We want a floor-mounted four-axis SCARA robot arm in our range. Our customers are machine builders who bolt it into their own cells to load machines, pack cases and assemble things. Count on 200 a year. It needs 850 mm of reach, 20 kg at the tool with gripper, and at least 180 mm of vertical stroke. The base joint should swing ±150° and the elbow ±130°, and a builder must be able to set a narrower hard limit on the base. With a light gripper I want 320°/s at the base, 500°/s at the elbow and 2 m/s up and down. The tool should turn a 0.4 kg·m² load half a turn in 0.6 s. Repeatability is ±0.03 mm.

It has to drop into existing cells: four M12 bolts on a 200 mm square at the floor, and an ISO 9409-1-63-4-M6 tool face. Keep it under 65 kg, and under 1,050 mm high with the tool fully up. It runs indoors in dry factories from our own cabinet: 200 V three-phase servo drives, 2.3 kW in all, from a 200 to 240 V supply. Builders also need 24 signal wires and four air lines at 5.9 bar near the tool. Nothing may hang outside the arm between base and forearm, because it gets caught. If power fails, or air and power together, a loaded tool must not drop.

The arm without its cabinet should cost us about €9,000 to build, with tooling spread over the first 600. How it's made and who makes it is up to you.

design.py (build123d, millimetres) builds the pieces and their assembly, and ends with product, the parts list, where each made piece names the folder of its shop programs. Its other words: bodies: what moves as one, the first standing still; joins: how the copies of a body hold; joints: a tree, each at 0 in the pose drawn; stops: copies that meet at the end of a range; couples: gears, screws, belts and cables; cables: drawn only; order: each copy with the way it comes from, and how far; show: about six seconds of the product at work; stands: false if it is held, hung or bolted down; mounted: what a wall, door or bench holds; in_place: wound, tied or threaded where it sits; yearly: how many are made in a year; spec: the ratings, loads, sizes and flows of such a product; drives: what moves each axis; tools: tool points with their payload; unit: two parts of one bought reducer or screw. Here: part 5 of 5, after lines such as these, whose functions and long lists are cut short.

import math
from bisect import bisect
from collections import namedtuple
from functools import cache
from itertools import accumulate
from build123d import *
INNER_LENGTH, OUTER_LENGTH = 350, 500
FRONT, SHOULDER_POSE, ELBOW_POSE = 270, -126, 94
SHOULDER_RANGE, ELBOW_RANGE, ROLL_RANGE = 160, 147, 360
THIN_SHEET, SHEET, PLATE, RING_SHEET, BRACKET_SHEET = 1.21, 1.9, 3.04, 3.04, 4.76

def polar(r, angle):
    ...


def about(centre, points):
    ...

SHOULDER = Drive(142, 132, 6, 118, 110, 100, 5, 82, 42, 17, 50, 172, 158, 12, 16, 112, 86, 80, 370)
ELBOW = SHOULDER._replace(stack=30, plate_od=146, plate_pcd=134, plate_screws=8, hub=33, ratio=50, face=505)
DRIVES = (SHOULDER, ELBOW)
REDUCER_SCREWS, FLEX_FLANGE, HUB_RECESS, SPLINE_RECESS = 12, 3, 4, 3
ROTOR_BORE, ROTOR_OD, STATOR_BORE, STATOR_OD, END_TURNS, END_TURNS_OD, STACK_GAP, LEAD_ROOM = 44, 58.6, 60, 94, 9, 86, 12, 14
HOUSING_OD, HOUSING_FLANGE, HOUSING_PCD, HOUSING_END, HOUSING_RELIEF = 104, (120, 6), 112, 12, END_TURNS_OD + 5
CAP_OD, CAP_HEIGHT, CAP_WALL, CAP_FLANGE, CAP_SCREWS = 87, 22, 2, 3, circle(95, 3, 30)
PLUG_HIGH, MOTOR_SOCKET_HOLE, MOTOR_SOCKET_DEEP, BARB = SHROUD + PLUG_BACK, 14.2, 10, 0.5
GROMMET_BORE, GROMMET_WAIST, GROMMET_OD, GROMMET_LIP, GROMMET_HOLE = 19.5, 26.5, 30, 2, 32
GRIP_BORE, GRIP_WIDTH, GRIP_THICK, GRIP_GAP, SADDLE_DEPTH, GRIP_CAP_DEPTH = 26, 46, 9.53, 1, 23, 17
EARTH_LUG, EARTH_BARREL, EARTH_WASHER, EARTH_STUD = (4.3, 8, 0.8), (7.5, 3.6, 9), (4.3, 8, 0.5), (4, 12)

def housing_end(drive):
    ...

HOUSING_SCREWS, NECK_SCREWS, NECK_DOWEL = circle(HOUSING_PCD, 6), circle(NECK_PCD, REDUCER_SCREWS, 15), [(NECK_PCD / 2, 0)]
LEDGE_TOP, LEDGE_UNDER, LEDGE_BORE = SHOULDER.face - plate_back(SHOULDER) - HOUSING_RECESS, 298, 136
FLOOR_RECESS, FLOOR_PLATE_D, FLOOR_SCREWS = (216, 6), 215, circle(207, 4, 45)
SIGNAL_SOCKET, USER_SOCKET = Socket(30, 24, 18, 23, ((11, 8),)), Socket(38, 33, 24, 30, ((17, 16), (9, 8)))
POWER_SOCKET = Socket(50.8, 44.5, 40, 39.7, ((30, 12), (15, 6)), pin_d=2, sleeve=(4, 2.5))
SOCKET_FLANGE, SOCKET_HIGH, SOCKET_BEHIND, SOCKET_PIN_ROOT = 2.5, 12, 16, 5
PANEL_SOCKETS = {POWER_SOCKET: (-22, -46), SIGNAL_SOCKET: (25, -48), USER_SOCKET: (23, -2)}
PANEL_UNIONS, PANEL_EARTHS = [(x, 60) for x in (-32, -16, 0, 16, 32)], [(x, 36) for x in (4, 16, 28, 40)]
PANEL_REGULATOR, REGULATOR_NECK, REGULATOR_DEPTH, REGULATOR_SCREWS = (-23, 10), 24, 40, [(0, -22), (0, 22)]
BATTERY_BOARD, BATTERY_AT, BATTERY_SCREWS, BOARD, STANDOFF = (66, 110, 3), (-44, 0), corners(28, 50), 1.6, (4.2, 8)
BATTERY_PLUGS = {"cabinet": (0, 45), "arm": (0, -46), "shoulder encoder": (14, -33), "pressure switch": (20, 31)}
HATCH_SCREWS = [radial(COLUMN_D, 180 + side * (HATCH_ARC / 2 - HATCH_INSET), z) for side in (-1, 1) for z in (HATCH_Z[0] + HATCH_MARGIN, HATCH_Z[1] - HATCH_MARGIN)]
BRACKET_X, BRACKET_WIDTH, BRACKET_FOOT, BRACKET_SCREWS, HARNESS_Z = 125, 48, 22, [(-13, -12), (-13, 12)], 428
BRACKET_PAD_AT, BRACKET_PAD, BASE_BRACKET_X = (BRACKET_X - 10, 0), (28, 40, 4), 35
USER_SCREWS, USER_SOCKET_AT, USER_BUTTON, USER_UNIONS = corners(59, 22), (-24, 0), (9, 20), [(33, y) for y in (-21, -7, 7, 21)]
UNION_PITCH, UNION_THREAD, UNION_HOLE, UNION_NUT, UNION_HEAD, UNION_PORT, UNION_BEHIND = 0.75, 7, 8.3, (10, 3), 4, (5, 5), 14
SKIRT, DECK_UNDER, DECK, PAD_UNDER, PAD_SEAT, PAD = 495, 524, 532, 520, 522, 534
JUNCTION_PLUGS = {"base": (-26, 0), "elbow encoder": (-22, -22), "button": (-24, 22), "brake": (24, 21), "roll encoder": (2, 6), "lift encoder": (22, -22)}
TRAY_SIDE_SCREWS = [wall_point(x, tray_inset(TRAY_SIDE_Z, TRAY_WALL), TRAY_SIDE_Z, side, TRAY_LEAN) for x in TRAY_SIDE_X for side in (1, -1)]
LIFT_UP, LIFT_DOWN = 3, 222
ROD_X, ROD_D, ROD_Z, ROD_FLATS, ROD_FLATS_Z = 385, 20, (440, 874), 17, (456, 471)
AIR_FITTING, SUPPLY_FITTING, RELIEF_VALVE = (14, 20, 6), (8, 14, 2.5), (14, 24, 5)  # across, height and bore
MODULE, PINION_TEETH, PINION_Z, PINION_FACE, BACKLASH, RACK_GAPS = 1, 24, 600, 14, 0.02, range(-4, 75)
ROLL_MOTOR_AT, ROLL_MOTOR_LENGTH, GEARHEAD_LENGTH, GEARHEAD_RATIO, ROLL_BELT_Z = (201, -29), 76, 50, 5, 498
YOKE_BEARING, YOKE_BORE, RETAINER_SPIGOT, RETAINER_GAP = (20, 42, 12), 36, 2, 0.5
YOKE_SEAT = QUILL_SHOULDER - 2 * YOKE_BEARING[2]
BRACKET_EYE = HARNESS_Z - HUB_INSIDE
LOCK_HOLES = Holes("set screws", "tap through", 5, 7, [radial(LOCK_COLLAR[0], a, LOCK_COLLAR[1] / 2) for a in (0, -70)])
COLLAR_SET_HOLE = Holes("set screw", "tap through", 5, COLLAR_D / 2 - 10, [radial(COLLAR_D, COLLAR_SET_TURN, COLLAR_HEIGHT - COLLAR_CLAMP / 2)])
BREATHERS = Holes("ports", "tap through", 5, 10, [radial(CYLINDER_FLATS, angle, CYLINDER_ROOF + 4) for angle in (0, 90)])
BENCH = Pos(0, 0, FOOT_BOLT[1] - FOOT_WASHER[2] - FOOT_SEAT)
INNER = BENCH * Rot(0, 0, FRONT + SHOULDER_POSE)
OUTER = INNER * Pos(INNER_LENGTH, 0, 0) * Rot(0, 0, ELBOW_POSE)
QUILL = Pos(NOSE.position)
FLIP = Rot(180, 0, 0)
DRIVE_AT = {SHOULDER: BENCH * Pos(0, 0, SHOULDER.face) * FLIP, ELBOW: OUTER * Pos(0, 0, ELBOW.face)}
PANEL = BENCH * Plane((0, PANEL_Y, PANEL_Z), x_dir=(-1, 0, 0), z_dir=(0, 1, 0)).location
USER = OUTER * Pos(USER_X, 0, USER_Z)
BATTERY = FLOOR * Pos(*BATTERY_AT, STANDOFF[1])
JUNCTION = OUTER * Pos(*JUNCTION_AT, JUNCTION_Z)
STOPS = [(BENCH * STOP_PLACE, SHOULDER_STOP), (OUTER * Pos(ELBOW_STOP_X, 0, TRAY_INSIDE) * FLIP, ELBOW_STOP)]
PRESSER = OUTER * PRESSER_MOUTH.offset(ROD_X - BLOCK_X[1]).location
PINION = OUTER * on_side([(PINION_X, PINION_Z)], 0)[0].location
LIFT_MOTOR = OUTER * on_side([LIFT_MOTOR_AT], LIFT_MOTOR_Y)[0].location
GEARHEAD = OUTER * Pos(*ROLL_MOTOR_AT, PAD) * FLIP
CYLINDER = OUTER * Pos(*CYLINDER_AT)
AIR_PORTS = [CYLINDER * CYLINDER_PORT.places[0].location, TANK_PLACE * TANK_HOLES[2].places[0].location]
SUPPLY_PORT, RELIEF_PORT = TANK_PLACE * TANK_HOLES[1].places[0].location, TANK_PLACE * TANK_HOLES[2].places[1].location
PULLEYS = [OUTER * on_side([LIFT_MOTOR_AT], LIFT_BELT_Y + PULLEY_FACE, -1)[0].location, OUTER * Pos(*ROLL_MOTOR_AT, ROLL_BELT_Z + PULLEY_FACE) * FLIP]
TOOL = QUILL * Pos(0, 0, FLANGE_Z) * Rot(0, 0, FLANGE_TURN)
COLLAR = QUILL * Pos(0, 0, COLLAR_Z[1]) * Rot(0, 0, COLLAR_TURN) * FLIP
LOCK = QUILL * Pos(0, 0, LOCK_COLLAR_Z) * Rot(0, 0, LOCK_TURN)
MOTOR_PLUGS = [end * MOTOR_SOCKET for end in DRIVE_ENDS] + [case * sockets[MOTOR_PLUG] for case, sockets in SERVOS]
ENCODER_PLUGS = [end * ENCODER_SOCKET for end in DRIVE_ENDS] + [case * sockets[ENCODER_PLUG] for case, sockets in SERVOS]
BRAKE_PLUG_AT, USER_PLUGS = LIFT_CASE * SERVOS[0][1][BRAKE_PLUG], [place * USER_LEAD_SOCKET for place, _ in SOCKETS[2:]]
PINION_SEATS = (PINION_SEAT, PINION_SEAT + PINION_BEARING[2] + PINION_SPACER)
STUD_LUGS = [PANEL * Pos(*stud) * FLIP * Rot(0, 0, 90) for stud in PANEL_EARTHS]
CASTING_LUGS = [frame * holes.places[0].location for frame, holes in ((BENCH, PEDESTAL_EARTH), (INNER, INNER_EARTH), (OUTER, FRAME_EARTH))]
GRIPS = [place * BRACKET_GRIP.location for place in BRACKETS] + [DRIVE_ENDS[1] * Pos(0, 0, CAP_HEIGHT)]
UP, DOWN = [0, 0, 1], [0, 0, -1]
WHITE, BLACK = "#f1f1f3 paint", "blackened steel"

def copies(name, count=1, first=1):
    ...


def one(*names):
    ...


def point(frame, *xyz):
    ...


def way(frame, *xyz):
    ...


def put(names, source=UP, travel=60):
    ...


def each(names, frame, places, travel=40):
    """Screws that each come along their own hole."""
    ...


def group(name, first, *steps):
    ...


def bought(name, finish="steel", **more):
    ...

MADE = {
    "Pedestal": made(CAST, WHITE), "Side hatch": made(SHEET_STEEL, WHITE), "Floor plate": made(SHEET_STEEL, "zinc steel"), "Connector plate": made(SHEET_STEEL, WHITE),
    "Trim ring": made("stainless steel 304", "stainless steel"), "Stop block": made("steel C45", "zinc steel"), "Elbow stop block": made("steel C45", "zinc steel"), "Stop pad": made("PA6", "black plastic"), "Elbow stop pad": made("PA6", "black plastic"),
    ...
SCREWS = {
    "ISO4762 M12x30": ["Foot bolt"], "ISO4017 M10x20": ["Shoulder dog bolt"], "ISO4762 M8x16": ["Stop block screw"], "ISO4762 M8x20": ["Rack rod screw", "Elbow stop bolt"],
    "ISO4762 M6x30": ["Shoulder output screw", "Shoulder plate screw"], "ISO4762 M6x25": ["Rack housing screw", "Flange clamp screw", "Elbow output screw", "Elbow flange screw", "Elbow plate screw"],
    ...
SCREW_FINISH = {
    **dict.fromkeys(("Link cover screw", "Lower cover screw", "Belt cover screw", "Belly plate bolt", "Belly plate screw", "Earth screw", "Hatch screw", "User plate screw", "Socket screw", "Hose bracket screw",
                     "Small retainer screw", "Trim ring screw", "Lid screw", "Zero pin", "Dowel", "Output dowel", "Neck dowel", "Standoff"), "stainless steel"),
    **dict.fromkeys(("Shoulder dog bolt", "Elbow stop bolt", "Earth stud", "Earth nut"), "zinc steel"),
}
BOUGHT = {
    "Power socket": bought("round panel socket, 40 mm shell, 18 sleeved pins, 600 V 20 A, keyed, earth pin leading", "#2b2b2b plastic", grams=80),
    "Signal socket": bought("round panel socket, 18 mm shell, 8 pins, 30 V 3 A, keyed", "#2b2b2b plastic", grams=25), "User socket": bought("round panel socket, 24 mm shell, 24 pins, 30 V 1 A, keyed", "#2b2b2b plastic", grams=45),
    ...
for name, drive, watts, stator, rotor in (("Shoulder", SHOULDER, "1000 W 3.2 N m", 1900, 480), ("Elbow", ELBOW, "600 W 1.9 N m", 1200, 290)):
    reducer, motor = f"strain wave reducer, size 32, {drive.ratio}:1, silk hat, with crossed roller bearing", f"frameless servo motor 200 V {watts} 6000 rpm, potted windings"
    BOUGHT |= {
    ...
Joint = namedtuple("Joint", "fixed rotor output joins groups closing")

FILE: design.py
def drive_joint(name, drive, hub):
    """The copies of a shoulder or elbow drive by what they turn with, their joins, the groups that are built on the bench, and the steps that close the drive round its plate."""
    k = DRIVES.index(drive)
    own = lambda part, count=1: copies(part, count, k * count + 1)
    plate, housing, shaft, stator, rotor, wave, spline, inner, outer, flex, sleeve, plate_ring, hub_ring = one(*(f"{name} {part}" for part in (
        "plate", "housing", "shaft", "stator", "rotor", "wave generator", "circular spline", "bearing inner ring", "bearing outer ring", "flexspline", "sleeve", "plate O-ring", "hub O-ring")))
    (spring,), (seal,), (hub_seal,), (wave_key,), (disc,), (head,), (cover,), (socket,), (pin,), (snap,) = map(own, (
        "Wave spring", "Plate seal", "Hub seal", "Wave generator key", "Encoder ring", "Encoder head", "Encoder cover", "Motor socket", "Output dowel", "Rotor snap ring"))
    inners, outers, spline_screws = own("Rotor bearing inner", 2), own("Rotor bearing outer", 2), copies(f"{name} spline screw", REDUCER_SCREWS)
    housing_screws, head_screws, cover_screws = own("Housing screw", len(HOUSING_SCREWS)), own("Encoder head screw", 2), own("Encoder cover screw", 3)
    rear, front = way(DRIVE_AT[drive], 0, 0, 1), way(DRIVE_AT[drive], 0, 0, -1)
    # Only the bearings' inner rings are pressed, the front one between a shoulder and a snap ring. The front outer ring is bonded and locates the shaft; the rear one floats on its wave spring.
    return Joint(
        [plate, housing, stator, spline, inner, plate_ring, spring, seal, head, cover, socket, *own("Motor plug"), *own("Encoder plug"),
         *outers, *spline_screws, *housing_screws, *head_screws, *cover_screws, *copies(f"{name} plate screw", drive.plate_screws)],
        [shaft, rotor, wave, wave_key, disc, snap, *inners],
        [flex, outer, sleeve, hub_ring, hub_seal, pin, *own("Sleeve screw", 3), *copies(f"{name} output screw", REDUCER_SCREWS)],
        [[rotor, shaft, "glue"], [stator, housing, "glue"], [wave, shaft, "press"], [disc, shaft, "glue"], [seal, plate, "press"], [hub_seal, hub, "press"], [pin, hub, "press"],
         [outers[0], plate, "glue"], *[[race, shaft, "press"] for race in inners], [snap, shaft, "snap"], [socket, cover, "snap"], [*own("Motor plug"), socket, "snap"], [*own("Encoder plug"), head, "snap"]],
        [group(f"{name} rotor", shaft, put(rotor, rear, 120), put([inners[0], outers[0]], front, 70), put(snap, front, 70), put([inners[1], outers[1]], rear, 30)),
         group(f"{name} stator", housing, put(spring, front, 90), put(stator, front, 90)),
         group(f"{name} cover", cover, put(socket, rear, 15)),
         group(f"{name} plate", plate, put(f"@{name} rotor", rear, 80), put(seal, front, 70), put(wave_key, way(DRIVE_AT[drive], 1, 0, 0), 90), put(plate_ring, front, 60))],
        [put([wave, spline, inner, outer, flex], front, 70), put(spline_screws, rear, 120), put(f"@{name} stator", rear, 110), put(housing_screws, rear, 100),
         put(disc, rear, 15), put(head, rear, 15), put(head_screws, rear, 20), put(f"@{name} cover", rear, 25), put(cover_screws, rear, 30)])


J1, J2 = drive_joint("Shoulder", SHOULDER, "Inner link-1"), drive_joint("Elbow", ELBOW, "Elbow output flange-1")
ACROSS, BACK, FORTH = way(OUTER, 0, 1, 0), [0, 1, 0], [0, -1, 0]
AGAINST = [-v for v in ACROSS]


def hinge(name, on_body, moves, frame, limits=None):
    return {"name": name, "type": "hinge", "on": on_body, "moves": moves, "at": point(frame, 0, 0, 0), "axis": way(frame, 0, 0, 1), **({"range": limits} if limits else {})}


STOP_PADS = copies("Stop pad", 2), copies("Elbow stop pad", 2)


def stop_group(k, block):
    (place, _), pads = STOPS[k], STOP_PADS[k]
    return group(f"stop {k + 1}", block, put(pads[0], way(place, 0, 1, 0), 10), put(pads[1], way(place, 0, -1, 0), 10))


def pulley_group(k):
    return group(f"pulley {k}", f"Motor pulley-{k}", put(f"Motor pulley flange-{k}", way(PULLEYS[k - 1], 0, 0, 1), 10))


def saddle_screwed(k):
    along = way(GRIPS[k - 1], 0, 0, 1)
    return [put(f"Clamp saddle-{k}", along, 20), put(copies("Saddle screw", 2, 2 * k - 1), along, 20)]


def clamp_shut(k):
    """The harness, with its grommet round it, is laid in a saddle, and the cap is screwed down on it."""
    return [put(names, way(GRIPS[k - 1], 0, 1, 0), 40) for names in (f"Harness grommet-{k}", f"Clamp cap-{k}", copies("Clamp screw", 2, 2 * k - 1))]


def grip(k):
    return [*(f"{name}-{k}" for name in ("Harness grommet", "Clamp saddle", "Clamp cap")), *(c for name in ("Clamp screw", "Saddle screw") for c in copies(name, 2, 2 * k - 1))]


def earthed(k, source=UP, travel=60):
    """The lug, lock washer and screw in a casting."""
    return [put(name, source, travel) for name in (f"Earth lug-{k + 4}", f"Earth washer-{k + 4}", f"Earth screw-{k}")]


def plugged(name, places, first=1):
    """Fittings and plugs that each come along their own socket."""
    return [put(copy, way(place, 0, 0, 1), 15) for copy, place in zip(copies(name, len(places), first), places)]


# The harness is clamped three times: at the base bracket, at the inner link's bracket and on the elbow's encoder cover. Between the clamps it hangs slack
# and twists freely, over 0.51 m for the shoulder and 0.42 m for the elbow, so that no twist or pull reaches a plug, lug or barb. It is laid untwisted with
# both axes at mid-range, and neither twists it by more than 360 degrees a metre; it is greased only where it passes the sleeves. Its cables are screened
# torsion cables with thin ETFE walls, its tubes polyurethane
BEND, HARNESS_BEND, HARNESS_SAG, GRIP_LENGTH = 3.2, 34, 20, GRIP_THICK + 2 * GROMMET_LIP
BASE, ARM = "pedestal", "outer link"
BASE_EYE, FRAMES, GRIP_START = FLOOR_RECESS[1] + BRACKET_EYE, {BASE: BENCH, "inner link": INNER, ARM: OUTER}, SHEET / 2 - GROMMET_LIP
# Its middle line from clamp to clamp, as body, x, z and slope; and its lines, packed tight, as diameter, radius and angle
SHOULDER_RUN = [("pedestal", BASE_BRACKET_X + GRIP_START, BASE_EYE, 180), ("pedestal", 0, BASE_EYE + HARNESS_BEND, 90), ("pedestal", 0, SHOULDER.face - housing_end(SHOULDER) - CAP_HEIGHT, 90),
                ("inner link", 0, HARNESS_Z - HARNESS_BEND, 90), ("inner link", HARNESS_BEND, HARNESS_Z, 0), ("inner link", BRACKET_X + GRIP_START, HARNESS_Z, 0)]
ELBOW_RUN = [("inner link", BRACKET_X + GRIP_START + GRIP_LENGTH, HARNESS_Z, 0), ("inner link", 225, HARNESS_Z - HARNESS_SAG, 0), ("inner link", 305, 415, 15), ("inner link", INNER_LENGTH, HARNESS_Z + HARNESS_BEND, 90),
             ("outer link", 0, ELBOW.face + housing_end(ELBOW) + CAP_HEIGHT - GROMMET_LIP, 90)]
LANES = {"user": (6.5, 6.8, 230), "trunk": (5, 7.6, 277), "lift motor": (5, 7.6, 316), "air 4": (6, 7.1, 0), "air 3": (6, 7.1, 50), "elbow motor": (5, 7.6, 94), "air 2": (6, 7.1, 139), "roll motor": (5, 7.6, 183),
         "air 1": (6, 2.2, 296), "link earth": (2, 3.5, 23), "balancer": (4, 3, 88), "frame earth": (2, 3, 148)}


def route(d, finish, *stations):
    """A cable through stations of (body, point), its corners rounded to a little over three diameters."""
    through, spots = [], [station[1] for station in stations]
    for k, (body, spot, *given) in enumerate(stations):
        before, after = ((spots[j + 1] - spots[j]).normalized() for j in (max(k - 1, 0), min(k, len(spots) - 2)))
        reach = BEND * d * math.tan(math.radians(before.get_angle(after)) / 2)
        marks = [(spot, *given)] if given else [(spot - before * reach, before), (spot + after * reach, after)] if reach > 0.5 else [(spot, after)]
        through += [[body, [round(v, 2) for v in place], [round(v, 4) for v in heading]] for place, heading in marks]
    return {"d": d, "finish": finish, "through": through}


def fixed(*points):
    return [("pedestal", (BENCH * Pos(*p)).position) for p in points]


def linked(*points):
    return [("inner link", (INNER * Pos(*p)).position) for p in points]


def carried(*points):
    return [("outer link", (OUTER * Pos(*p)).position) for p in points]


def out_of(body, place, start, length):
    """Straight out of a plug or fitting that ends at start along its axis."""
    return [(body, (place * Pos(0, 0, start + z)).position) for z in (0, length)]


def into(body, place, start, length):
    return out_of(body, place, start, length)[::-1]


def behind(plate, place):
    """A place on the connector plate or the user plate, looking inward from its outer face."""
    return plate * Pos(*place, PLATE) * FLIP


def on_board(board, place):
    return board * Pos(*place, BOARD)


def barrel(lug):
    return lug * Pos(EARTH_BARREL[0], 0, EARTH_BARREL[2])


def harness(lane, enters, leaves, runs=2):
    """One line of the harness, from a distance before its first clamp to a distance after its last."""
    (_, radius, angle), stations = LANES[lane], []
    for rows, pose in ((SHOULDER_RUN, SHOULDER_POSE), (ELBOW_RUN, ELBOW_POSE))[:runs]:
        planes = [Plane(FRAMES[body] * Plane((x, 0, z), x_dir=(0, 1, 0), z_dir=(polar(1, slope)[0], 0, polar(1, slope)[1])).location) for body, x, z, slope in rows]
        run = [0, *accumulate((b.origin - a.origin).length for a, b in zip(planes, planes[1:]))]
        for (body, *_), plane, s in zip(rows, planes, run):
            twist = pose * (s / run[-1] - (body == rows[-1][0])) + FRONT * (body == "pedestal")
            out = plane.from_local_coords(polar(radius, angle + twist)) - plane.origin
            lay = math.radians(pose) / run[-1] if 0 < s < run[-1] else 0
            stations.append((body, plane.origin + out, (plane.z_dir + plane.z_dir.cross(out) * lay).normalized()))
    (first, start, inward), (last, end, onward) = stations[0], stations[-1]
    return [(first, start - inward * (GRIP_LENGTH + enters)), *stations, (last, end + onward * (GRIP_LENGTH + leaves))]


def stator_lead(body, drive):
    socket = MOTOR_PLUGS[DRIVES.index(drive)]
    return route(5, POWER, *out_of(body, socket * FLIP, MOTOR_SOCKET_DEEP, LEAD_ROOM - END_TURNS + HOUSING_END + CAP_HEIGHT - MOTOR_SOCKET_DEEP))


def from_power(pin, length):
    return out_of(BASE, behind(PANEL, about(PANEL_SOCKETS[POWER_SOCKET], [pin])[0]), SOCKET_BEHIND, length)


def from_union(k, length):
    return out_of(BASE, behind(PANEL, PANEL_UNIONS[k]), UNION_BEHIND, length)


def to_union(k, length):
    return into(ARM, behind(USER, USER_UNIONS[k]), UNION_BEHIND, length)


def at_regulator(port, length):
    return out_of(BASE, behind(PANEL, about(PANEL_REGULATOR, [port])[0]), PLATE + REGULATOR_DEPTH, length)


def from_battery(plug, length):
    return out_of(BASE, on_board(BATTERY, BATTERY_PLUGS[plug]), 0, length)


def from_junction(plug, length):
    return out_of(ARM, on_board(JUNCTION, JUNCTION_PLUGS[plug]), 0, length)


POWER, SIGNAL, AIR, EARTH = "#e07b1a rubber", "black rubber", "#3f7fd0 plastic", "#7fb52a rubber"

# The amplifiers, the 24 V and 5 V supplies, the fuses and the two-channel stop circuit are in the controller's cabinet. A stop is of category 1: the
# amplifiers brake all axes to rest, then two contactors open the drives' supply and the brake's 24 V drops. Whenever the drives are off, relays short each motor
# through braking resistors. When power fails, the cabinet buffers the drives' bus and both supplies for at least 0.3 s, in which the lift motor stops the
# tool and holds it until the brake has closed. Rails, from the cabinet's two sockets in the connector plate:
#   200 V three-phase from each axis's amplifier, switched from a bus of 280 to 340 V (400 V in braking), power socket (600 V, 20 A a pin) > 600 V cable > a plug
#     at each motor (600 V, 23 A a pin)
#     shoulder motor  5.7 A, 17 A peak   4 x 1.0 mm2       elbow motor  3.6 A, 11 A peak   4 x 0.75 mm2
#     lift motor      2.8 A, 8.4 A peak  4 x 0.75 mm2      roll motor   2.1 A, 6.3 A peak  4 x 0.75 mm2
#   protective earth, power socket > a stud of its own in the connector plate; three more studs > a 1 mm2 wire each to a screw in the pedestal, the inner link
#     and the outer frame. Each stud and screw has one lug and a lock washer, each stud a lock nut
#   24 V 0.5 A, signal socket > battery board > trunk > junction board: the lift brake (0.35 A) from the cabinet's brake output, or from the release button,
#     which is fed through the balancer's pressure switch and so is dead without air. With the drives off, a released quill can only move slowly, against its shorted motor
#   5 V 0.4 A, the same way: the four encoders, which share one RS-485 pair to the amplifiers
#   3.6 V 0.2 mA from the battery board's two AA lithium cells (5.2 Ah, three years switched off), the same way: the encoders' turn counters
#   the balancer's pressure switch > battery board > signal socket > an input of the stop circuit
#   24 user wires (30 V, 1 A) and four 6 mm air lines (0.59 MPa) from the connector plate to the user plate; air from a fifth union > regulator > tank > balancer
# The user plate's lines lie in loops, on which it lifts 100 mm out of the upper cover to be unplugged.
CABLES = [
    stator_lead(BASE, SHOULDER), stator_lead(ARM, ELBOW),
    route(6, POWER, *from_power((7, 4), 35), *fixed((-33, 35, 100)), *into(BASE, MOTOR_PLUGS[0], PLUG_HIGH, 40)),
    route(5, POWER, *from_power((0, 6), 27), *fixed((81, 33, 48)), *harness("elbow motor", 7, 20), *carried((-22, 46, 674), (-57, 20, 693)), *into(ARM, MOTOR_PLUGS[1], PLUG_HIGH, 11)),
    route(5, POWER, *from_power((-6, -2), 3), *fixed((23, 46, 71), (70, -2, 88)), *harness("lift motor", 13, 17), *carried((96, 29, 677)), *into(ARM, MOTOR_PLUGS[2], PLUG_HIGH, 16)),
    route(5, POWER, *from_power((3, -6), 7), *fixed((78, 16, 39)), *harness("roll motor", 17, 21), *carried((53, -43, 667)), *into(ARM, MOTOR_PLUGS[3], PLUG_HIGH, 6)),
    route(2, EARTH, *from_power((-7, 6), 30), *into(BASE, barrel(STUD_LUGS[0]), 0, 33)),
    route(2, EARTH, *out_of(BASE, barrel(STUD_LUGS[1]), 0, 3), *fixed((-61, 19, 170)), *into(BASE, barrel(CASTING_LUGS[0]), 0, 3)),
    route(2, EARTH, *out_of(BASE, barrel(STUD_LUGS[2]), 0, 4), *fixed((9, 67, 110), (38, 37, 79), (64, 6, 50)), *harness("link earth", 4, 5, 1), *linked((152, 13, 433), (132, 29, 429)), *into("inner link", barrel(CASTING_LUGS[1]), 0, 6)),
    route(2, EARTH, *out_of(BASE, barrel(STUD_LUGS[3]), 0, 5), *fixed((55, 42, 94)), *harness("frame earth", 21, 20), *carried((22, -44, 671)), *into(ARM, barrel(CASTING_LUGS[2]), 0, 3)),
    route(6, SIGNAL, *out_of(BASE, behind(PANEL, PANEL_SOCKETS[SIGNAL_SOCKET]), SOCKET_BEHIND, 25), *from_battery("cabinet", 46)[::-1]),
    route(3, SIGNAL, *at_regulator((0, -18), 11), *from_battery("pressure switch", 73)[::-1]),
    route(4, SIGNAL, *from_battery("shoulder encoder", 76), *into(BASE, ENCODER_PLUGS[0], PLUG_HIGH, 50)),
    route(5, SIGNAL, *from_battery("arm", 15), *fixed((60, -38, 41)), *harness("trunk", 23, 24), *carried((47, -21, 668)), *from_junction("base", 4)[::-1]),
    route(4, SIGNAL, *from_junction("elbow encoder", 80), *into(ARM, ENCODER_PLUGS[1], PLUG_HIGH, 22)),
    route(4, SIGNAL, *from_junction("roll encoder", 66), *into(ARM, ENCODER_PLUGS[3], PLUG_HIGH, 5)),
    route(4, SIGNAL, *from_junction("lift encoder", 5), *carried((198, -66, 638)), *into(ARM, ENCODER_PLUGS[2], PLUG_HIGH, 19)),
    route(3, SIGNAL, *from_junction("brake", 5), *carried((193, 7, 632)), *into(ARM, BRAKE_PLUG_AT, PLUG_HIGH, 15)),
    route(3, SIGNAL, *from_junction("button", 7), *carried((18, -68, 599), (24, -58, 610)), *into(ARM, behind(USER, USER_BUTTON), SOCKET_BEHIND, 8)),
    route(6.5, "grey rubber", *out_of(BASE, USER_PLUGS[0], PLUG_HIGH, 32), *fixed((74, -13, 82)), *harness("user", 24, 28), *carried((-25, 58, 681), (52, 48, 604)), *into(ARM, USER_PLUGS[1], PLUG_HIGH, 11)),
    route(6, AIR, *from_union(4, 13), *fixed((74, -4, 79)), *harness("air 1", 18, 5), *carried((-10, 2, 695), (-23, -50, 681)), *to_union(0, 40)),
    route(6, AIR, *from_union(3, 20), *fixed((67, 26, 63)), *harness("air 2", 27, 26), *carried((34, -77, 665)), *to_union(1, 52)),
    route(6, AIR, *from_union(2, 18), *fixed((76, 9, 68)), *harness("air 3", 7, 27), *carried((6, 67, 668)), *to_union(2, 54)),
    route(6, AIR, *from_union(1, 19), *fixed((71, 5, 77)), *harness("air 4", 13, 26), *carried((21, 73, 668), (79, 41, 632)), *to_union(3, 58)),
    route(6, AIR, *from_union(0, 7), *fixed((40, 86, 174), (51, 67, 166), (60, 46, 143)), *at_regulator((-8, 0), 11)[::-1]),
    route(4, AIR, *at_regulator((8, 16), 20), *fixed((78, 2, 86)), *harness("balancer", 19, 5), *carried((-12, -8, 691), (4, -34, 674), (46, 9, 659)), *into(ARM, SUPPLY_PORT, SUPPLY_FITTING[1], 10)),
    route(8, AIR, *out_of(ARM, AIR_PORTS[1], AIR_FITTING[1], 37), *carried((304, 24, 634)), *into(ARM, AIR_PORTS[0], AIR_FITTING[1], 24)),
]

product = {
    "name": "Four-axis SCARA robot, 850 mm",
    "yearly": 200,
    "pieces": {
        **{name: {"folder": name.lower().replace(" ", "_"), **piece} for name, piece in MADE.items()},
        **{name: bought(size, SCREW_FINISH.get(name, BLACK)) for size, names in SCREWS.items() for name in names},
        **BOUGHT,
    },
    "bodies": {
        "pedestal": ["Pedestal-1", *J1.fixed],
        "shoulder rotor": J1.rotor,
        "inner link": [*J1.output, *J2.output, *one("Inner link", "Shoulder cover", "Link cover", "Elbow lid", "Shoulder dog bolt", "Harness bracket", "Elbow output flange", "Neck dowel"), *copies("Link cover screw", 8), *copies("Lid screw", 4),
                       *copies("Elbow flange screw", REDUCER_SCREWS), *copies("Harness bracket screw", 2), *grip(1), *copies("Elbow stop bolt", 2), "Earth lug-6", "Earth washer-6", "Earth screw-2"],
        "elbow rotor": J2.rotor,

        "outer link": [*J2.fixed, *one("Outer frame", "Upper cover", "Lower cover", "Belt cover", "Belly plate", "User plate", "Socket cap", "Brake release button", "Junction board", "Elbow stop block", "Rack housing",
                                       "Rack presser", "Presser spring", "Presser plug", "Sealing cap", "Grease nipple", "Outer spacer", "Bearing cap", "Lift motor bracket", "Lift motor", "Lift belt", "Brake plug",
                                       "Balancer tube", "Balancer head", "Air tank", "Supply fitting", "Relief valve", "Gearhead", "Roll motor", "Roll belt", "Spline support ring", "Stop bell"),
                       "User socket-2", "User plug-2", *grip(3), "Earth lug-7", "Earth washer-7", "Earth screw-3", *copies("Socket screw", 4, 13), *copies("Air union", 4, 6), *copies("Dowel", 3, 2), *copies("Panel nut", 5, 6),
                       *STOP_PADS[1], *[c for name in ("Stop block screw", "Stop dowel", "Motor plug", "Encoder plug") for c in copies(name, 2, 3)],
                       *[c for name in ("Belt cover screw", "Belly plate bolt", "Rod bush", "Rod wiper", "Pinion bearing outer", "Breather", "Balancer fitting", "Air tank screw", "Saddle insert") for c in copies(name, 2)],
                       *[c for name in ("Cover lug", "Lug insert", "Upper cover screw", "User plate screw", "User plate insert", "Junction board screw", "Rack housing screw", "Lift bracket screw", "Lift bracket washer",
                                        "Lift motor screw", "Gearhead screw", "Gearhead washer", "Roll motor screw", "Balancer screw") for c in copies(name, 4)],
                       *copies("Lower cover screw", 6), *copies("Belly plate screw", 6), *copies("Bearing cap screw", 3), *copies("Spline screw", 6)],
        "pinion": [*one("Pinion shaft", "Pinion key", "Lift pulley", "Pulley washer", "Lift pulley screw"), *copies("Pinion bearing inner", 2), *copies("Inner spacer", 2)],
        "lift rotor": one("Lift motor shaft", "Motor pulley", "Motor pulley flange", "Pulley key", "Pulley set screw"),
        "yoke": [*one("Yoke", "Rack rod", "Rack rod screw", "Retainer", "Zero pin", "Floating joint", "Balancer rod"), *copies("Retainer screw", 4), *copies("Small retainer screw", 4), *copies("Yoke bearing outer", 2)],
        "quill": [*one("Quill", "Quill cap", "Top collar", "Collar plate", "Collar clamp screw", "Collar set screw", "Lock collar", "Quill locknut", "Tool flange", "Flange clamp screw", "Flange set screw"),
                  *copies("Hose bracket screw", 4), *copies("Bumper", 2), *copies("Lock collar screw", 2), *copies("Yoke bearing inner", 2)],
        "spline nut": [*one("Spline nut", "Roll pulley", "Roll pulley flange"), *copies("Roll pulley screw", 6), *copies("Roll flange screw", 4)],
        "gearhead output": ["Gearhead shaft-1", "Motor pulley-2", "Motor pulley flange-2", "Pulley key-2", "Pulley set screw-2"],
        "roll rotor": one("Roll motor shaft", "Gearhead input"),
    },
    "joins": [
        *J1.joins, *J2.joins,
        *[[pad, block, "glue"] for k, block in enumerate(one("Stop block", "Elbow stop block")) for pad in STOP_PADS[k]],
        *[[post, "Floor plate-1", "press"] for post in copies("Standoff", 4)], *[[stud, "Connector plate-1", "press"] for stud in copies("Earth stud", 4)],  # self-clinching
        ["Dowel-1", "Pedestal-1", "press"], *[[pin, "Outer frame-1", "press"] for pin in copies("Dowel", 3, 2)], ["Zero pin-1", "Yoke-1", "press"], ["Neck dowel-1", "Inner link-1", "press"],
        *[[pin, casting, "press"] for k, casting in enumerate(one("Pedestal", "Outer frame")) for pin in copies("Stop dowel", 2, 2 * k + 1)],
        *[[f"{plug} plug-{k}", motor, "snap"] for plug in ("Motor", "Encoder") for k, motor in enumerate(one("Lift motor", "Roll motor"), 3)], ["Brake plug-1", "Lift motor-1", "snap"],
        *[join for k in (1, 2) for join in ([f"User plug-{k}", f"User socket-{k}", "snap"], [f"Motor pulley-{k}", f"Motor pulley flange-{k}", "stake"])],
        *[[insert, "Upper cover-1", "press"] for insert in copies("User plate insert", 4)], ["Sealing cap-1", "Rack housing-1", "press"],
        *[[f"Cover lug-{k}", "Upper cover-1", "glue"] for k in range(1, 5)], *[[f"Lug insert-{k}", f"Cover lug-{k}", "press"] for k in range(1, 5)],  # the knurled inserts are melted in
        *[[insert, "Encoder cover-2", "press"] for insert in copies("Saddle insert", 2)],
        ["Socket cap-1", "User socket-2", "press"],
        ["Gearhead input-1", "Roll motor shaft-1", "press"],  # the gearhead's own clamping hub grips the shaft
        *[[a, b, "press"] for k in (1, 2) for a, b in ((f"Rod bush-{k}", "Rack housing-1"), (f"Pinion bearing outer-{k}", "Rack housing-1"), (f"Pinion bearing inner-{k}", "Pinion shaft-1"))],
        ["Quill cap-1", "Quill-1", "glue"], ["Top collar-1", "Quill-1", "clamp"], ["Tool flange-1", "Quill-1", "clamp"], ["Bumper-1", "Lock collar-1", "glue"], ["Bumper-2", "Top collar-1", "glue"],
    ],
    # Shoulder, elbow and roll have the controller's ranges. The shoulder's pads are met at about 162 degrees and its block at 173, the elbow's pads at 147.6 and its block at 153.
    # A pad crushes under about 13 kN, which the bolts (23 and 36 kN in shear) and the dowels bear. The elbow's takes 155 J in 12 of its 15 mm, and the elbow arrives with 120 J.
    # The shoulder's takes 260 J in 20 of its 25 mm: the loaded arm arrives with 150 J, the empty arm at full speed with 200 J. A crushed pad is renewed.
    # The lift's range is from bumper to bumper, of which the controller uses 200 mm.
    "joints": [
        hinge("shoulder", "pedestal", "inner link", BENCH * Pos(0, 0, SHOULDER.face), [-SHOULDER_RANGE - SHOULDER_POSE, SHOULDER_RANGE - SHOULDER_POSE]),
        hinge("elbow", "inner link", "outer link", DRIVE_AT[ELBOW], [-ELBOW_RANGE - ELBOW_POSE, ELBOW_RANGE - ELBOW_POSE]),
        {"name": "lift", "type": "slide", "on": "outer link", "moves": "yoke", "at": point(OUTER, ROD_X, 0, PINION_Z), "axis": UP, "range": [-LIFT_DOWN, LIFT_UP]},
        hinge("roll", "yoke", "quill", QUILL * Pos(0, 0, YOKE_SEAT + YOKE_BEARING[2]), [-ROLL_RANGE, ROLL_RANGE]),
        hinge("shoulder rotor", "pedestal", "shoulder rotor", BENCH * Pos(0, 0, LEDGE_TOP)),
        hinge("elbow rotor", "outer link", "elbow rotor", OUTER * Pos(0, 0, PAD)),
        hinge("pinion", "outer link", "pinion", PINION * Pos(0, 0, PINION_SEATS[1])),
        hinge("lift rotor", "outer link", "lift rotor", LIFT_MOTOR),
        hinge("spline nut", "outer link", "spline nut", QUILL * Pos(0, 0, PAD)),
        hinge("gearhead output", "outer link", "gearhead output", OUTER * Pos(*ROLL_MOTOR_AT, PAD)),
        hinge("roll rotor", "outer link", "roll rotor", OUTER * Pos(*ROLL_MOTOR_AT, PAD + GEARHEAD_LENGTH)),
    ],
    "couples": [
        {"follows": "shoulder rotor", "drive": "shoulder", "ratio": -SHOULDER.ratio, "between": one("Shoulder wave generator", "Shoulder flexspline"), "unit": True},
        {"follows": "elbow rotor", "drive": "elbow", "ratio": ELBOW.ratio, "between": one("Elbow wave generator", "Elbow flexspline"), "unit": True},
        {"follows": "pinion", "drive": "lift", "ratio": -math.degrees(2 / (MODULE * PINION_TEETH)), "between": one("Pinion shaft", "Rack rod")},
        {"follows": "lift rotor", "drive": "pinion", "between": one("Motor pulley", "Lift pulley"), "belt": "Lift belt-1"},
        {"follows": "spline nut", "drive": "roll", "ratio": 1, "between": one("Spline nut", "Quill"), "unit": True},  # no gearing: the nut's balls run in the quill's straight grooves
        {"follows": "gearhead output", "drive": "spline nut", "between": ["Motor pulley-2", "Roll pulley-1"], "belt": "Roll belt-1"},
        {"follows": "roll rotor", "drive": "gearhead output", "ratio": GEARHEAD_RATIO, "between": one("Gearhead input", "Gearhead shaft"), "unit": True},
    ],
    "stops": [{"joint": "lift", "at": LIFT_UP, "between": one("Bumper", "Roll pulley")}, {"joint": "lift", "at": -LIFT_DOWN, "between": ["Bumper-2", "Stop bell-1"]}],
    # Shoulder and elbow are rated by their reducers, which take 4800 rpm. The lift's figures are the motor's alone: the balancer adds up to 242 N, which carries the
    # lifted parts and 20 kg (238 N), and the brake holds 325 N. The speeds are each axis's own with a light load; the controller scales speed and acceleration by the
    # payload. With 20 kg it keeps
    #   the lift to 8 m/s2: the output bearings, which bear 580 N m each, then carry 251 at the elbow and 488 at the shoulder. Brake and balancer together, at the relief
    #     valve's pressure, stop a down stroke by 12.2 m/s2, which is 302 and 574 N m
    #   the shoulder to 200 degrees/s, and shoulder and elbow together to 350 degrees/s2 each, which ask 166 of the elbow's 214 N m; a steady swing asks 68 of its 71
    # The roll motor's current is limited to the axis's 20 N m, which is 419 N in its belt.
    "drives": [
        {"joint": "shoulder", "by": one("Shoulder stator", "Shoulder rotor"), "rated": 153, "peak": 395, "speed": 360, "brake": False},
        {"joint": "elbow", "by": one("Elbow stator", "Elbow rotor"), "rated": 71, "peak": 214, "speed": 575, "brake": False},
        {"joint": "lift", "by": one("Lift motor", "Lift motor shaft"), "rated": 300, "peak": 900, "speed": 2300, "brake": True},
        {"joint": "roll", "by": one("Roll motor", "Roll motor shaft"), "rated": 14, "peak": 20, "speed": 1500, "brake": False},
    ],
    "tools": [{"on": "Tool flange-1", "at": point(TOOL, 0, 0, 0), "payload_kg": 20}],
    "cables": CABLES,
    "order": [
        {"put": ["Pedestal-1"]}, put(["Dowel-1", *copies("Stop dowel", 2)], UP, 70), *earthed(1, BACK, 230),
        *J1.groups, group("Shoulder drive", "@Shoulder plate", *J1.closing), put("@Shoulder drive", UP, 200), put(copies("Shoulder plate screw", SHOULDER.plate_screws), UP, 80),
        put("Trim ring-1", UP, 30), put(copies("Trim ring screw", 4), UP, 30),
        stop_group(0, "Stop block-1"), put("@stop 1", UP, 30), put(copies("Stop block screw", 2), UP, 30),
        group("inner link", "Inner link-1", put(one("Hub seal", "Shoulder hub O-ring", "Shoulder dog bolt", "Output dowel"), DOWN, 30), put(["Neck dowel-1", *copies("Elbow stop bolt", 2)], UP, 40)),
        put("@inner link", UP, 40), put(copies("Shoulder output screw", REDUCER_SCREWS), UP, 150), put("Shoulder sleeve-1", UP, 300), put(copies("Sleeve screw", 3), UP, 130),
        *[group(f"bracket {k}", f"Harness bracket-{k}", *saddle_screwed(k)) for k in (1, 2)],
        put("@bracket 1", UP, 120), put(copies("Harness bracket screw", 2), UP, 130), *earthed(2, UP, 130),
        *J2.groups, stop_group(1, "Elbow stop block-1"), pulley_group(1), pulley_group(2),
        group("output flange", "Elbow output flange-1", put(["Hub seal-2", "Elbow hub O-ring-1", "Output dowel-2"], UP, 20)),
        group("rack unit", "Rack housing-1", put("Rod bush-1", DOWN, 40), put("Rod bush-2", UP, 40), put("Rod wiper-1", DOWN, 10), put("Rod wiper-2", UP, 10), put("Rack rod-1", UP, 220), put("Pinion shaft-1", AGAINST, 100),
              put(one("Pinion bearing inner", "Pinion bearing outer"), ACROSS), put("Inner spacer-1", ACROSS), put("Outer spacer-1", ACROSS), put(["Pinion bearing inner-2", "Pinion bearing outer-2"], ACROSS),
              put("Bearing cap-1", ACROSS), put(copies("Bearing cap screw", 3), ACROSS), put("Inner spacer-2", ACROSS), put("Pinion key-1", way(PINION, 1, 0, 0)),
              put("Lift pulley-1", ACROSS), put("Pulley washer-1", ACROSS), put("Lift pulley screw-1", ACROSS), put("Sealing cap-1", AGAINST, 15), put("Grease nipple-1"),
              *[put(name, way(PRESSER, 0, 0, 1)) for name in one("Rack presser", "Presser spring", "Presser plug")]),
        group("lift motor", "Lift motor bracket-1", put(one("Lift motor", "Lift motor shaft"), AGAINST, 120), put(copies("Lift motor screw", 4), AGAINST, 130),
              put("Pulley key-1", way(LIFT_MOTOR, 1, 0, 0), 10), put("@pulley 1", ACROSS), put("Pulley set screw-1", way(PULLEYS[0], 1, 0, 0), 30), {"put": ["Lift belt-1"], "in_place": "wound"}),
        group("roll motor", one("Gearhead", "Gearhead input", "Gearhead shaft"), put(one("Roll motor", "Roll motor shaft")), put(copies("Roll motor screw", 4), UP, 100),
              put("Pulley key-2", way(GEARHEAD, 1, 0, 0), 10), put("@pulley 2", DOWN), put("Pulley set screw-2", way(PULLEYS[1], 1, 0, 0), 30)),
        group("tank", "Air tank-1", put(["Supply fitting-1", "Balancer fitting-2", "Relief valve-1"], UP, 15)),
        group("user plate", "User plate-1", put(["User socket-2", "Brake release button-1", *copies("Air union", 4, 6)]), put(copies("Panel nut", 5, 6), DOWN), put(copies("Socket screw", 4, 13)), put("Socket cap-1"), put("User plug-2", DOWN, 15)),
        group("lugged cover", "Upper cover-1", put(copies("Cover lug", 4), DOWN), put(copies("Lug insert", 4), DOWN), put(copies("User plate insert", 4), DOWN, 130)),
        group("yoke", "Yoke-1", *[put([f"Yoke bearing inner-{k}", f"Yoke bearing outer-{k}"]) for k in (1, 2)], put("Retainer-1"), put([*copies("Retainer screw", 4), *copies("Small retainer screw", 4), "Zero pin-1"])),
        group("outer link", "Outer frame-1", put(copies("Dowel", 3, 2)), put(copies("Stop dowel", 2, 3), DOWN), put("@Elbow plate", UP, 100), put(copies("Elbow plate screw", ELBOW.plate_screws), UP, 140),
              *J2.closing, put(copies("Saddle insert", 2), UP, 15), put("@output flange", DOWN), put(copies("Elbow output screw", REDUCER_SCREWS), DOWN),
              put("Junction board-1", UP, 150), put(copies("Junction board screw", 4), UP, 150), *earthed(3),
              put("@rack unit", UP, 150), put(copies("Rack housing screw", 4), DOWN),
              {"put": ["@lift motor"], "path": [way(OUTER, 0, y, z) for y, z in ((16.5, 0), (0, 18), (13, 0), (0, 130))]}, put(copies("Lift bracket washer", 4), DOWN), put(copies("Lift bracket screw", 4), DOWN),
              put(one("Balancer tube", "Balancer head", "Balancer rod"), UP, 450), put(copies("Balancer screw", 4), DOWN), *plugged("Balancer fitting", AIR_PORTS[:1]), *each(copies("Breather", 2), CYLINDER, BREATHERS.places, 6),
              put(one("Quill", "Spline nut", "Spline support ring"), UP, 300), put("Stop bell-1", UP, 400), put(copies("Spline screw", 6), UP, 400),
              put("Roll pulley-1", DOWN, 160), put(copies("Roll pulley screw", 6), DOWN, 160), put("@roll motor", UP, 160), {"put": ["Roll belt-1"], "in_place": "wound"},
              put("Roll pulley flange-1", DOWN, 160), put(copies("Roll flange screw", 4), DOWN), put(copies("Gearhead washer", 4), DOWN), put(copies("Gearhead screw", 4), DOWN),
              put("@tank", UP, 120), put(copies("Air tank screw", 2), DOWN), put("@stop 2", DOWN), put(copies("Stop block screw", 2, 3), DOWN),
              put("Lower cover-1", DOWN, 200), *each(copies("Lower cover screw", 6), OUTER, TRAY_SIDE_SCREWS), put(one("Belt cover", "Belly plate"), DOWN, 200),
              put([*copies("Belt cover screw", 2), *copies("Belly plate bolt", 2), *copies("Belly plate screw", 6)], DOWN),
              put("Bumper-1", DOWN, 110), put("Lock collar-1", DOWN, 110), *each(copies("Lock collar screw", 2), LOCK, LOCK_HOLES.places),
              put("Floating joint-1", DOWN), put("@yoke", DOWN, 110), put("Rack rod screw-1", DOWN), put("Quill locknut-1", DOWN),
              put("Tool flange-1", DOWN), put("Flange clamp screw-1", way(TOOL, 0, -1, 0)), put("Flange set screw-1", way(TOOL, 0, -1, 0)),
              put("Bumper-2"), put("Top collar-1"), put("Collar clamp screw-1", way(COLLAR, 0, -1, 0)), *each(one("Collar set screw"), COLLAR, COLLAR_SET_HOLE.places), put("Collar plate-1"), put([*copies("Hose bracket screw", 4), "Quill cap-1"])),
        put("@outer link", UP, 150), put(copies("Elbow flange screw", REDUCER_SCREWS), DOWN, 150), put("Elbow sleeve-1", DOWN, 260), put(copies("Sleeve screw", 3, 4), DOWN, 130),
        # The harness is drawn in, clamped and plugged with every cover off. The user plate's lines come out through the upper cover's window on their loops.
        *clamp_shut(1), group("elbow clamp", "Clamp saddle-3", *clamp_shut(3)), put("@elbow clamp", UP, 20), put(copies("Saddle screw", 2, 5), UP, 20),
        *plugged("Motor plug", MOTOR_PLUGS), *plugged("Encoder plug", ENCODER_PLUGS), *plugged("Brake plug", [BRAKE_PLUG_AT]),
        put("@lugged cover", UP, 360), put(copies("Upper cover screw", 4), DOWN, 100), put("@user plate"), put(copies("User plate screw", 4)),
        put("Elbow lid-1", DOWN), put(copies("Lid screw", 4), DOWN), put(one("Shoulder cover", "Link cover")), put(copies("Link cover screw", 8)),
        group("battery", "Floor plate-1", put(copies("Standoff", 4), DOWN, 20), put("Battery board-1"), put(copies("Battery board screw", 4)), put("@bracket 2"), put(copies("Base bracket screw", 2)), *clamp_shut(2)),
        put("@battery", DOWN, 90), put(copies("Floor plate screw", 4), DOWN),
        group("connectors", "Connector plate-1", put(copies("Earth stud", 4), BACK), put([*one("Power socket", "Signal socket", "User socket"), *copies("Air union", 5)], BACK), put(copies("Socket screw", 12), BACK), put("User plug-1", FORTH, 15),
              *[put(copies(name, 4), FORTH) for name in ("Earth lug", "Earth washer", "Earth nut")], put(copies("Panel nut", 5), FORTH), put("Regulator-1", FORTH), put(copies("Regulator screw", 2), BACK)),
        put("@connectors", BACK, 80), put(copies("Connector plate screw", 6), BACK),
        put("Side hatch-1", [-1, 0, 0]), *each(copies("Hatch screw", 4), BENCH, HATCH_SCREWS),
        *[{"put": copies(name, 2, first), "path": [[0, 0, 40], [x, 0, 40]]} for name in ("Foot washer", "Foot bolt") for first, x in ((1, -600), (3, 100))],
    ],
    "show": [
        {"move": {"shoulder": 70, "elbow": -30, "roll": 45}, "seconds": 1}, {"move": {"lift": -200}, "seconds": 0.6}, {"move": {"lift": 0}, "seconds": 0.6},
        {"move": {"shoulder": 185, "elbow": -165, "roll": -180}, "seconds": 1.4}, {"move": {"lift": -200, "roll": -360}, "seconds": 0.7}, {"move": {"lift": 0}, "seconds": 0.5},
        {"move": {"shoulder": 0, "elbow": 0, "roll": 0}, "seconds": 1.4},
    ],
    "stands": False,
    "mounted": ["Pedestal-1", *copies("Foot bolt", 4)],
    "spec": {"grams": 55000, "volts": 200, "watts": 2300, "mates": [["Pedestal-1", "holes 200"], ["Tool flange-1", "PCD 63"]],
             "flows": [{"of": "air", "bar": 5.9, "in": point(PANEL, *PANEL_UNIONS[1], PLATE + 3), "out": point(USER, *USER_UNIONS[3], PLATE + 3), "bore": 3}]},
}
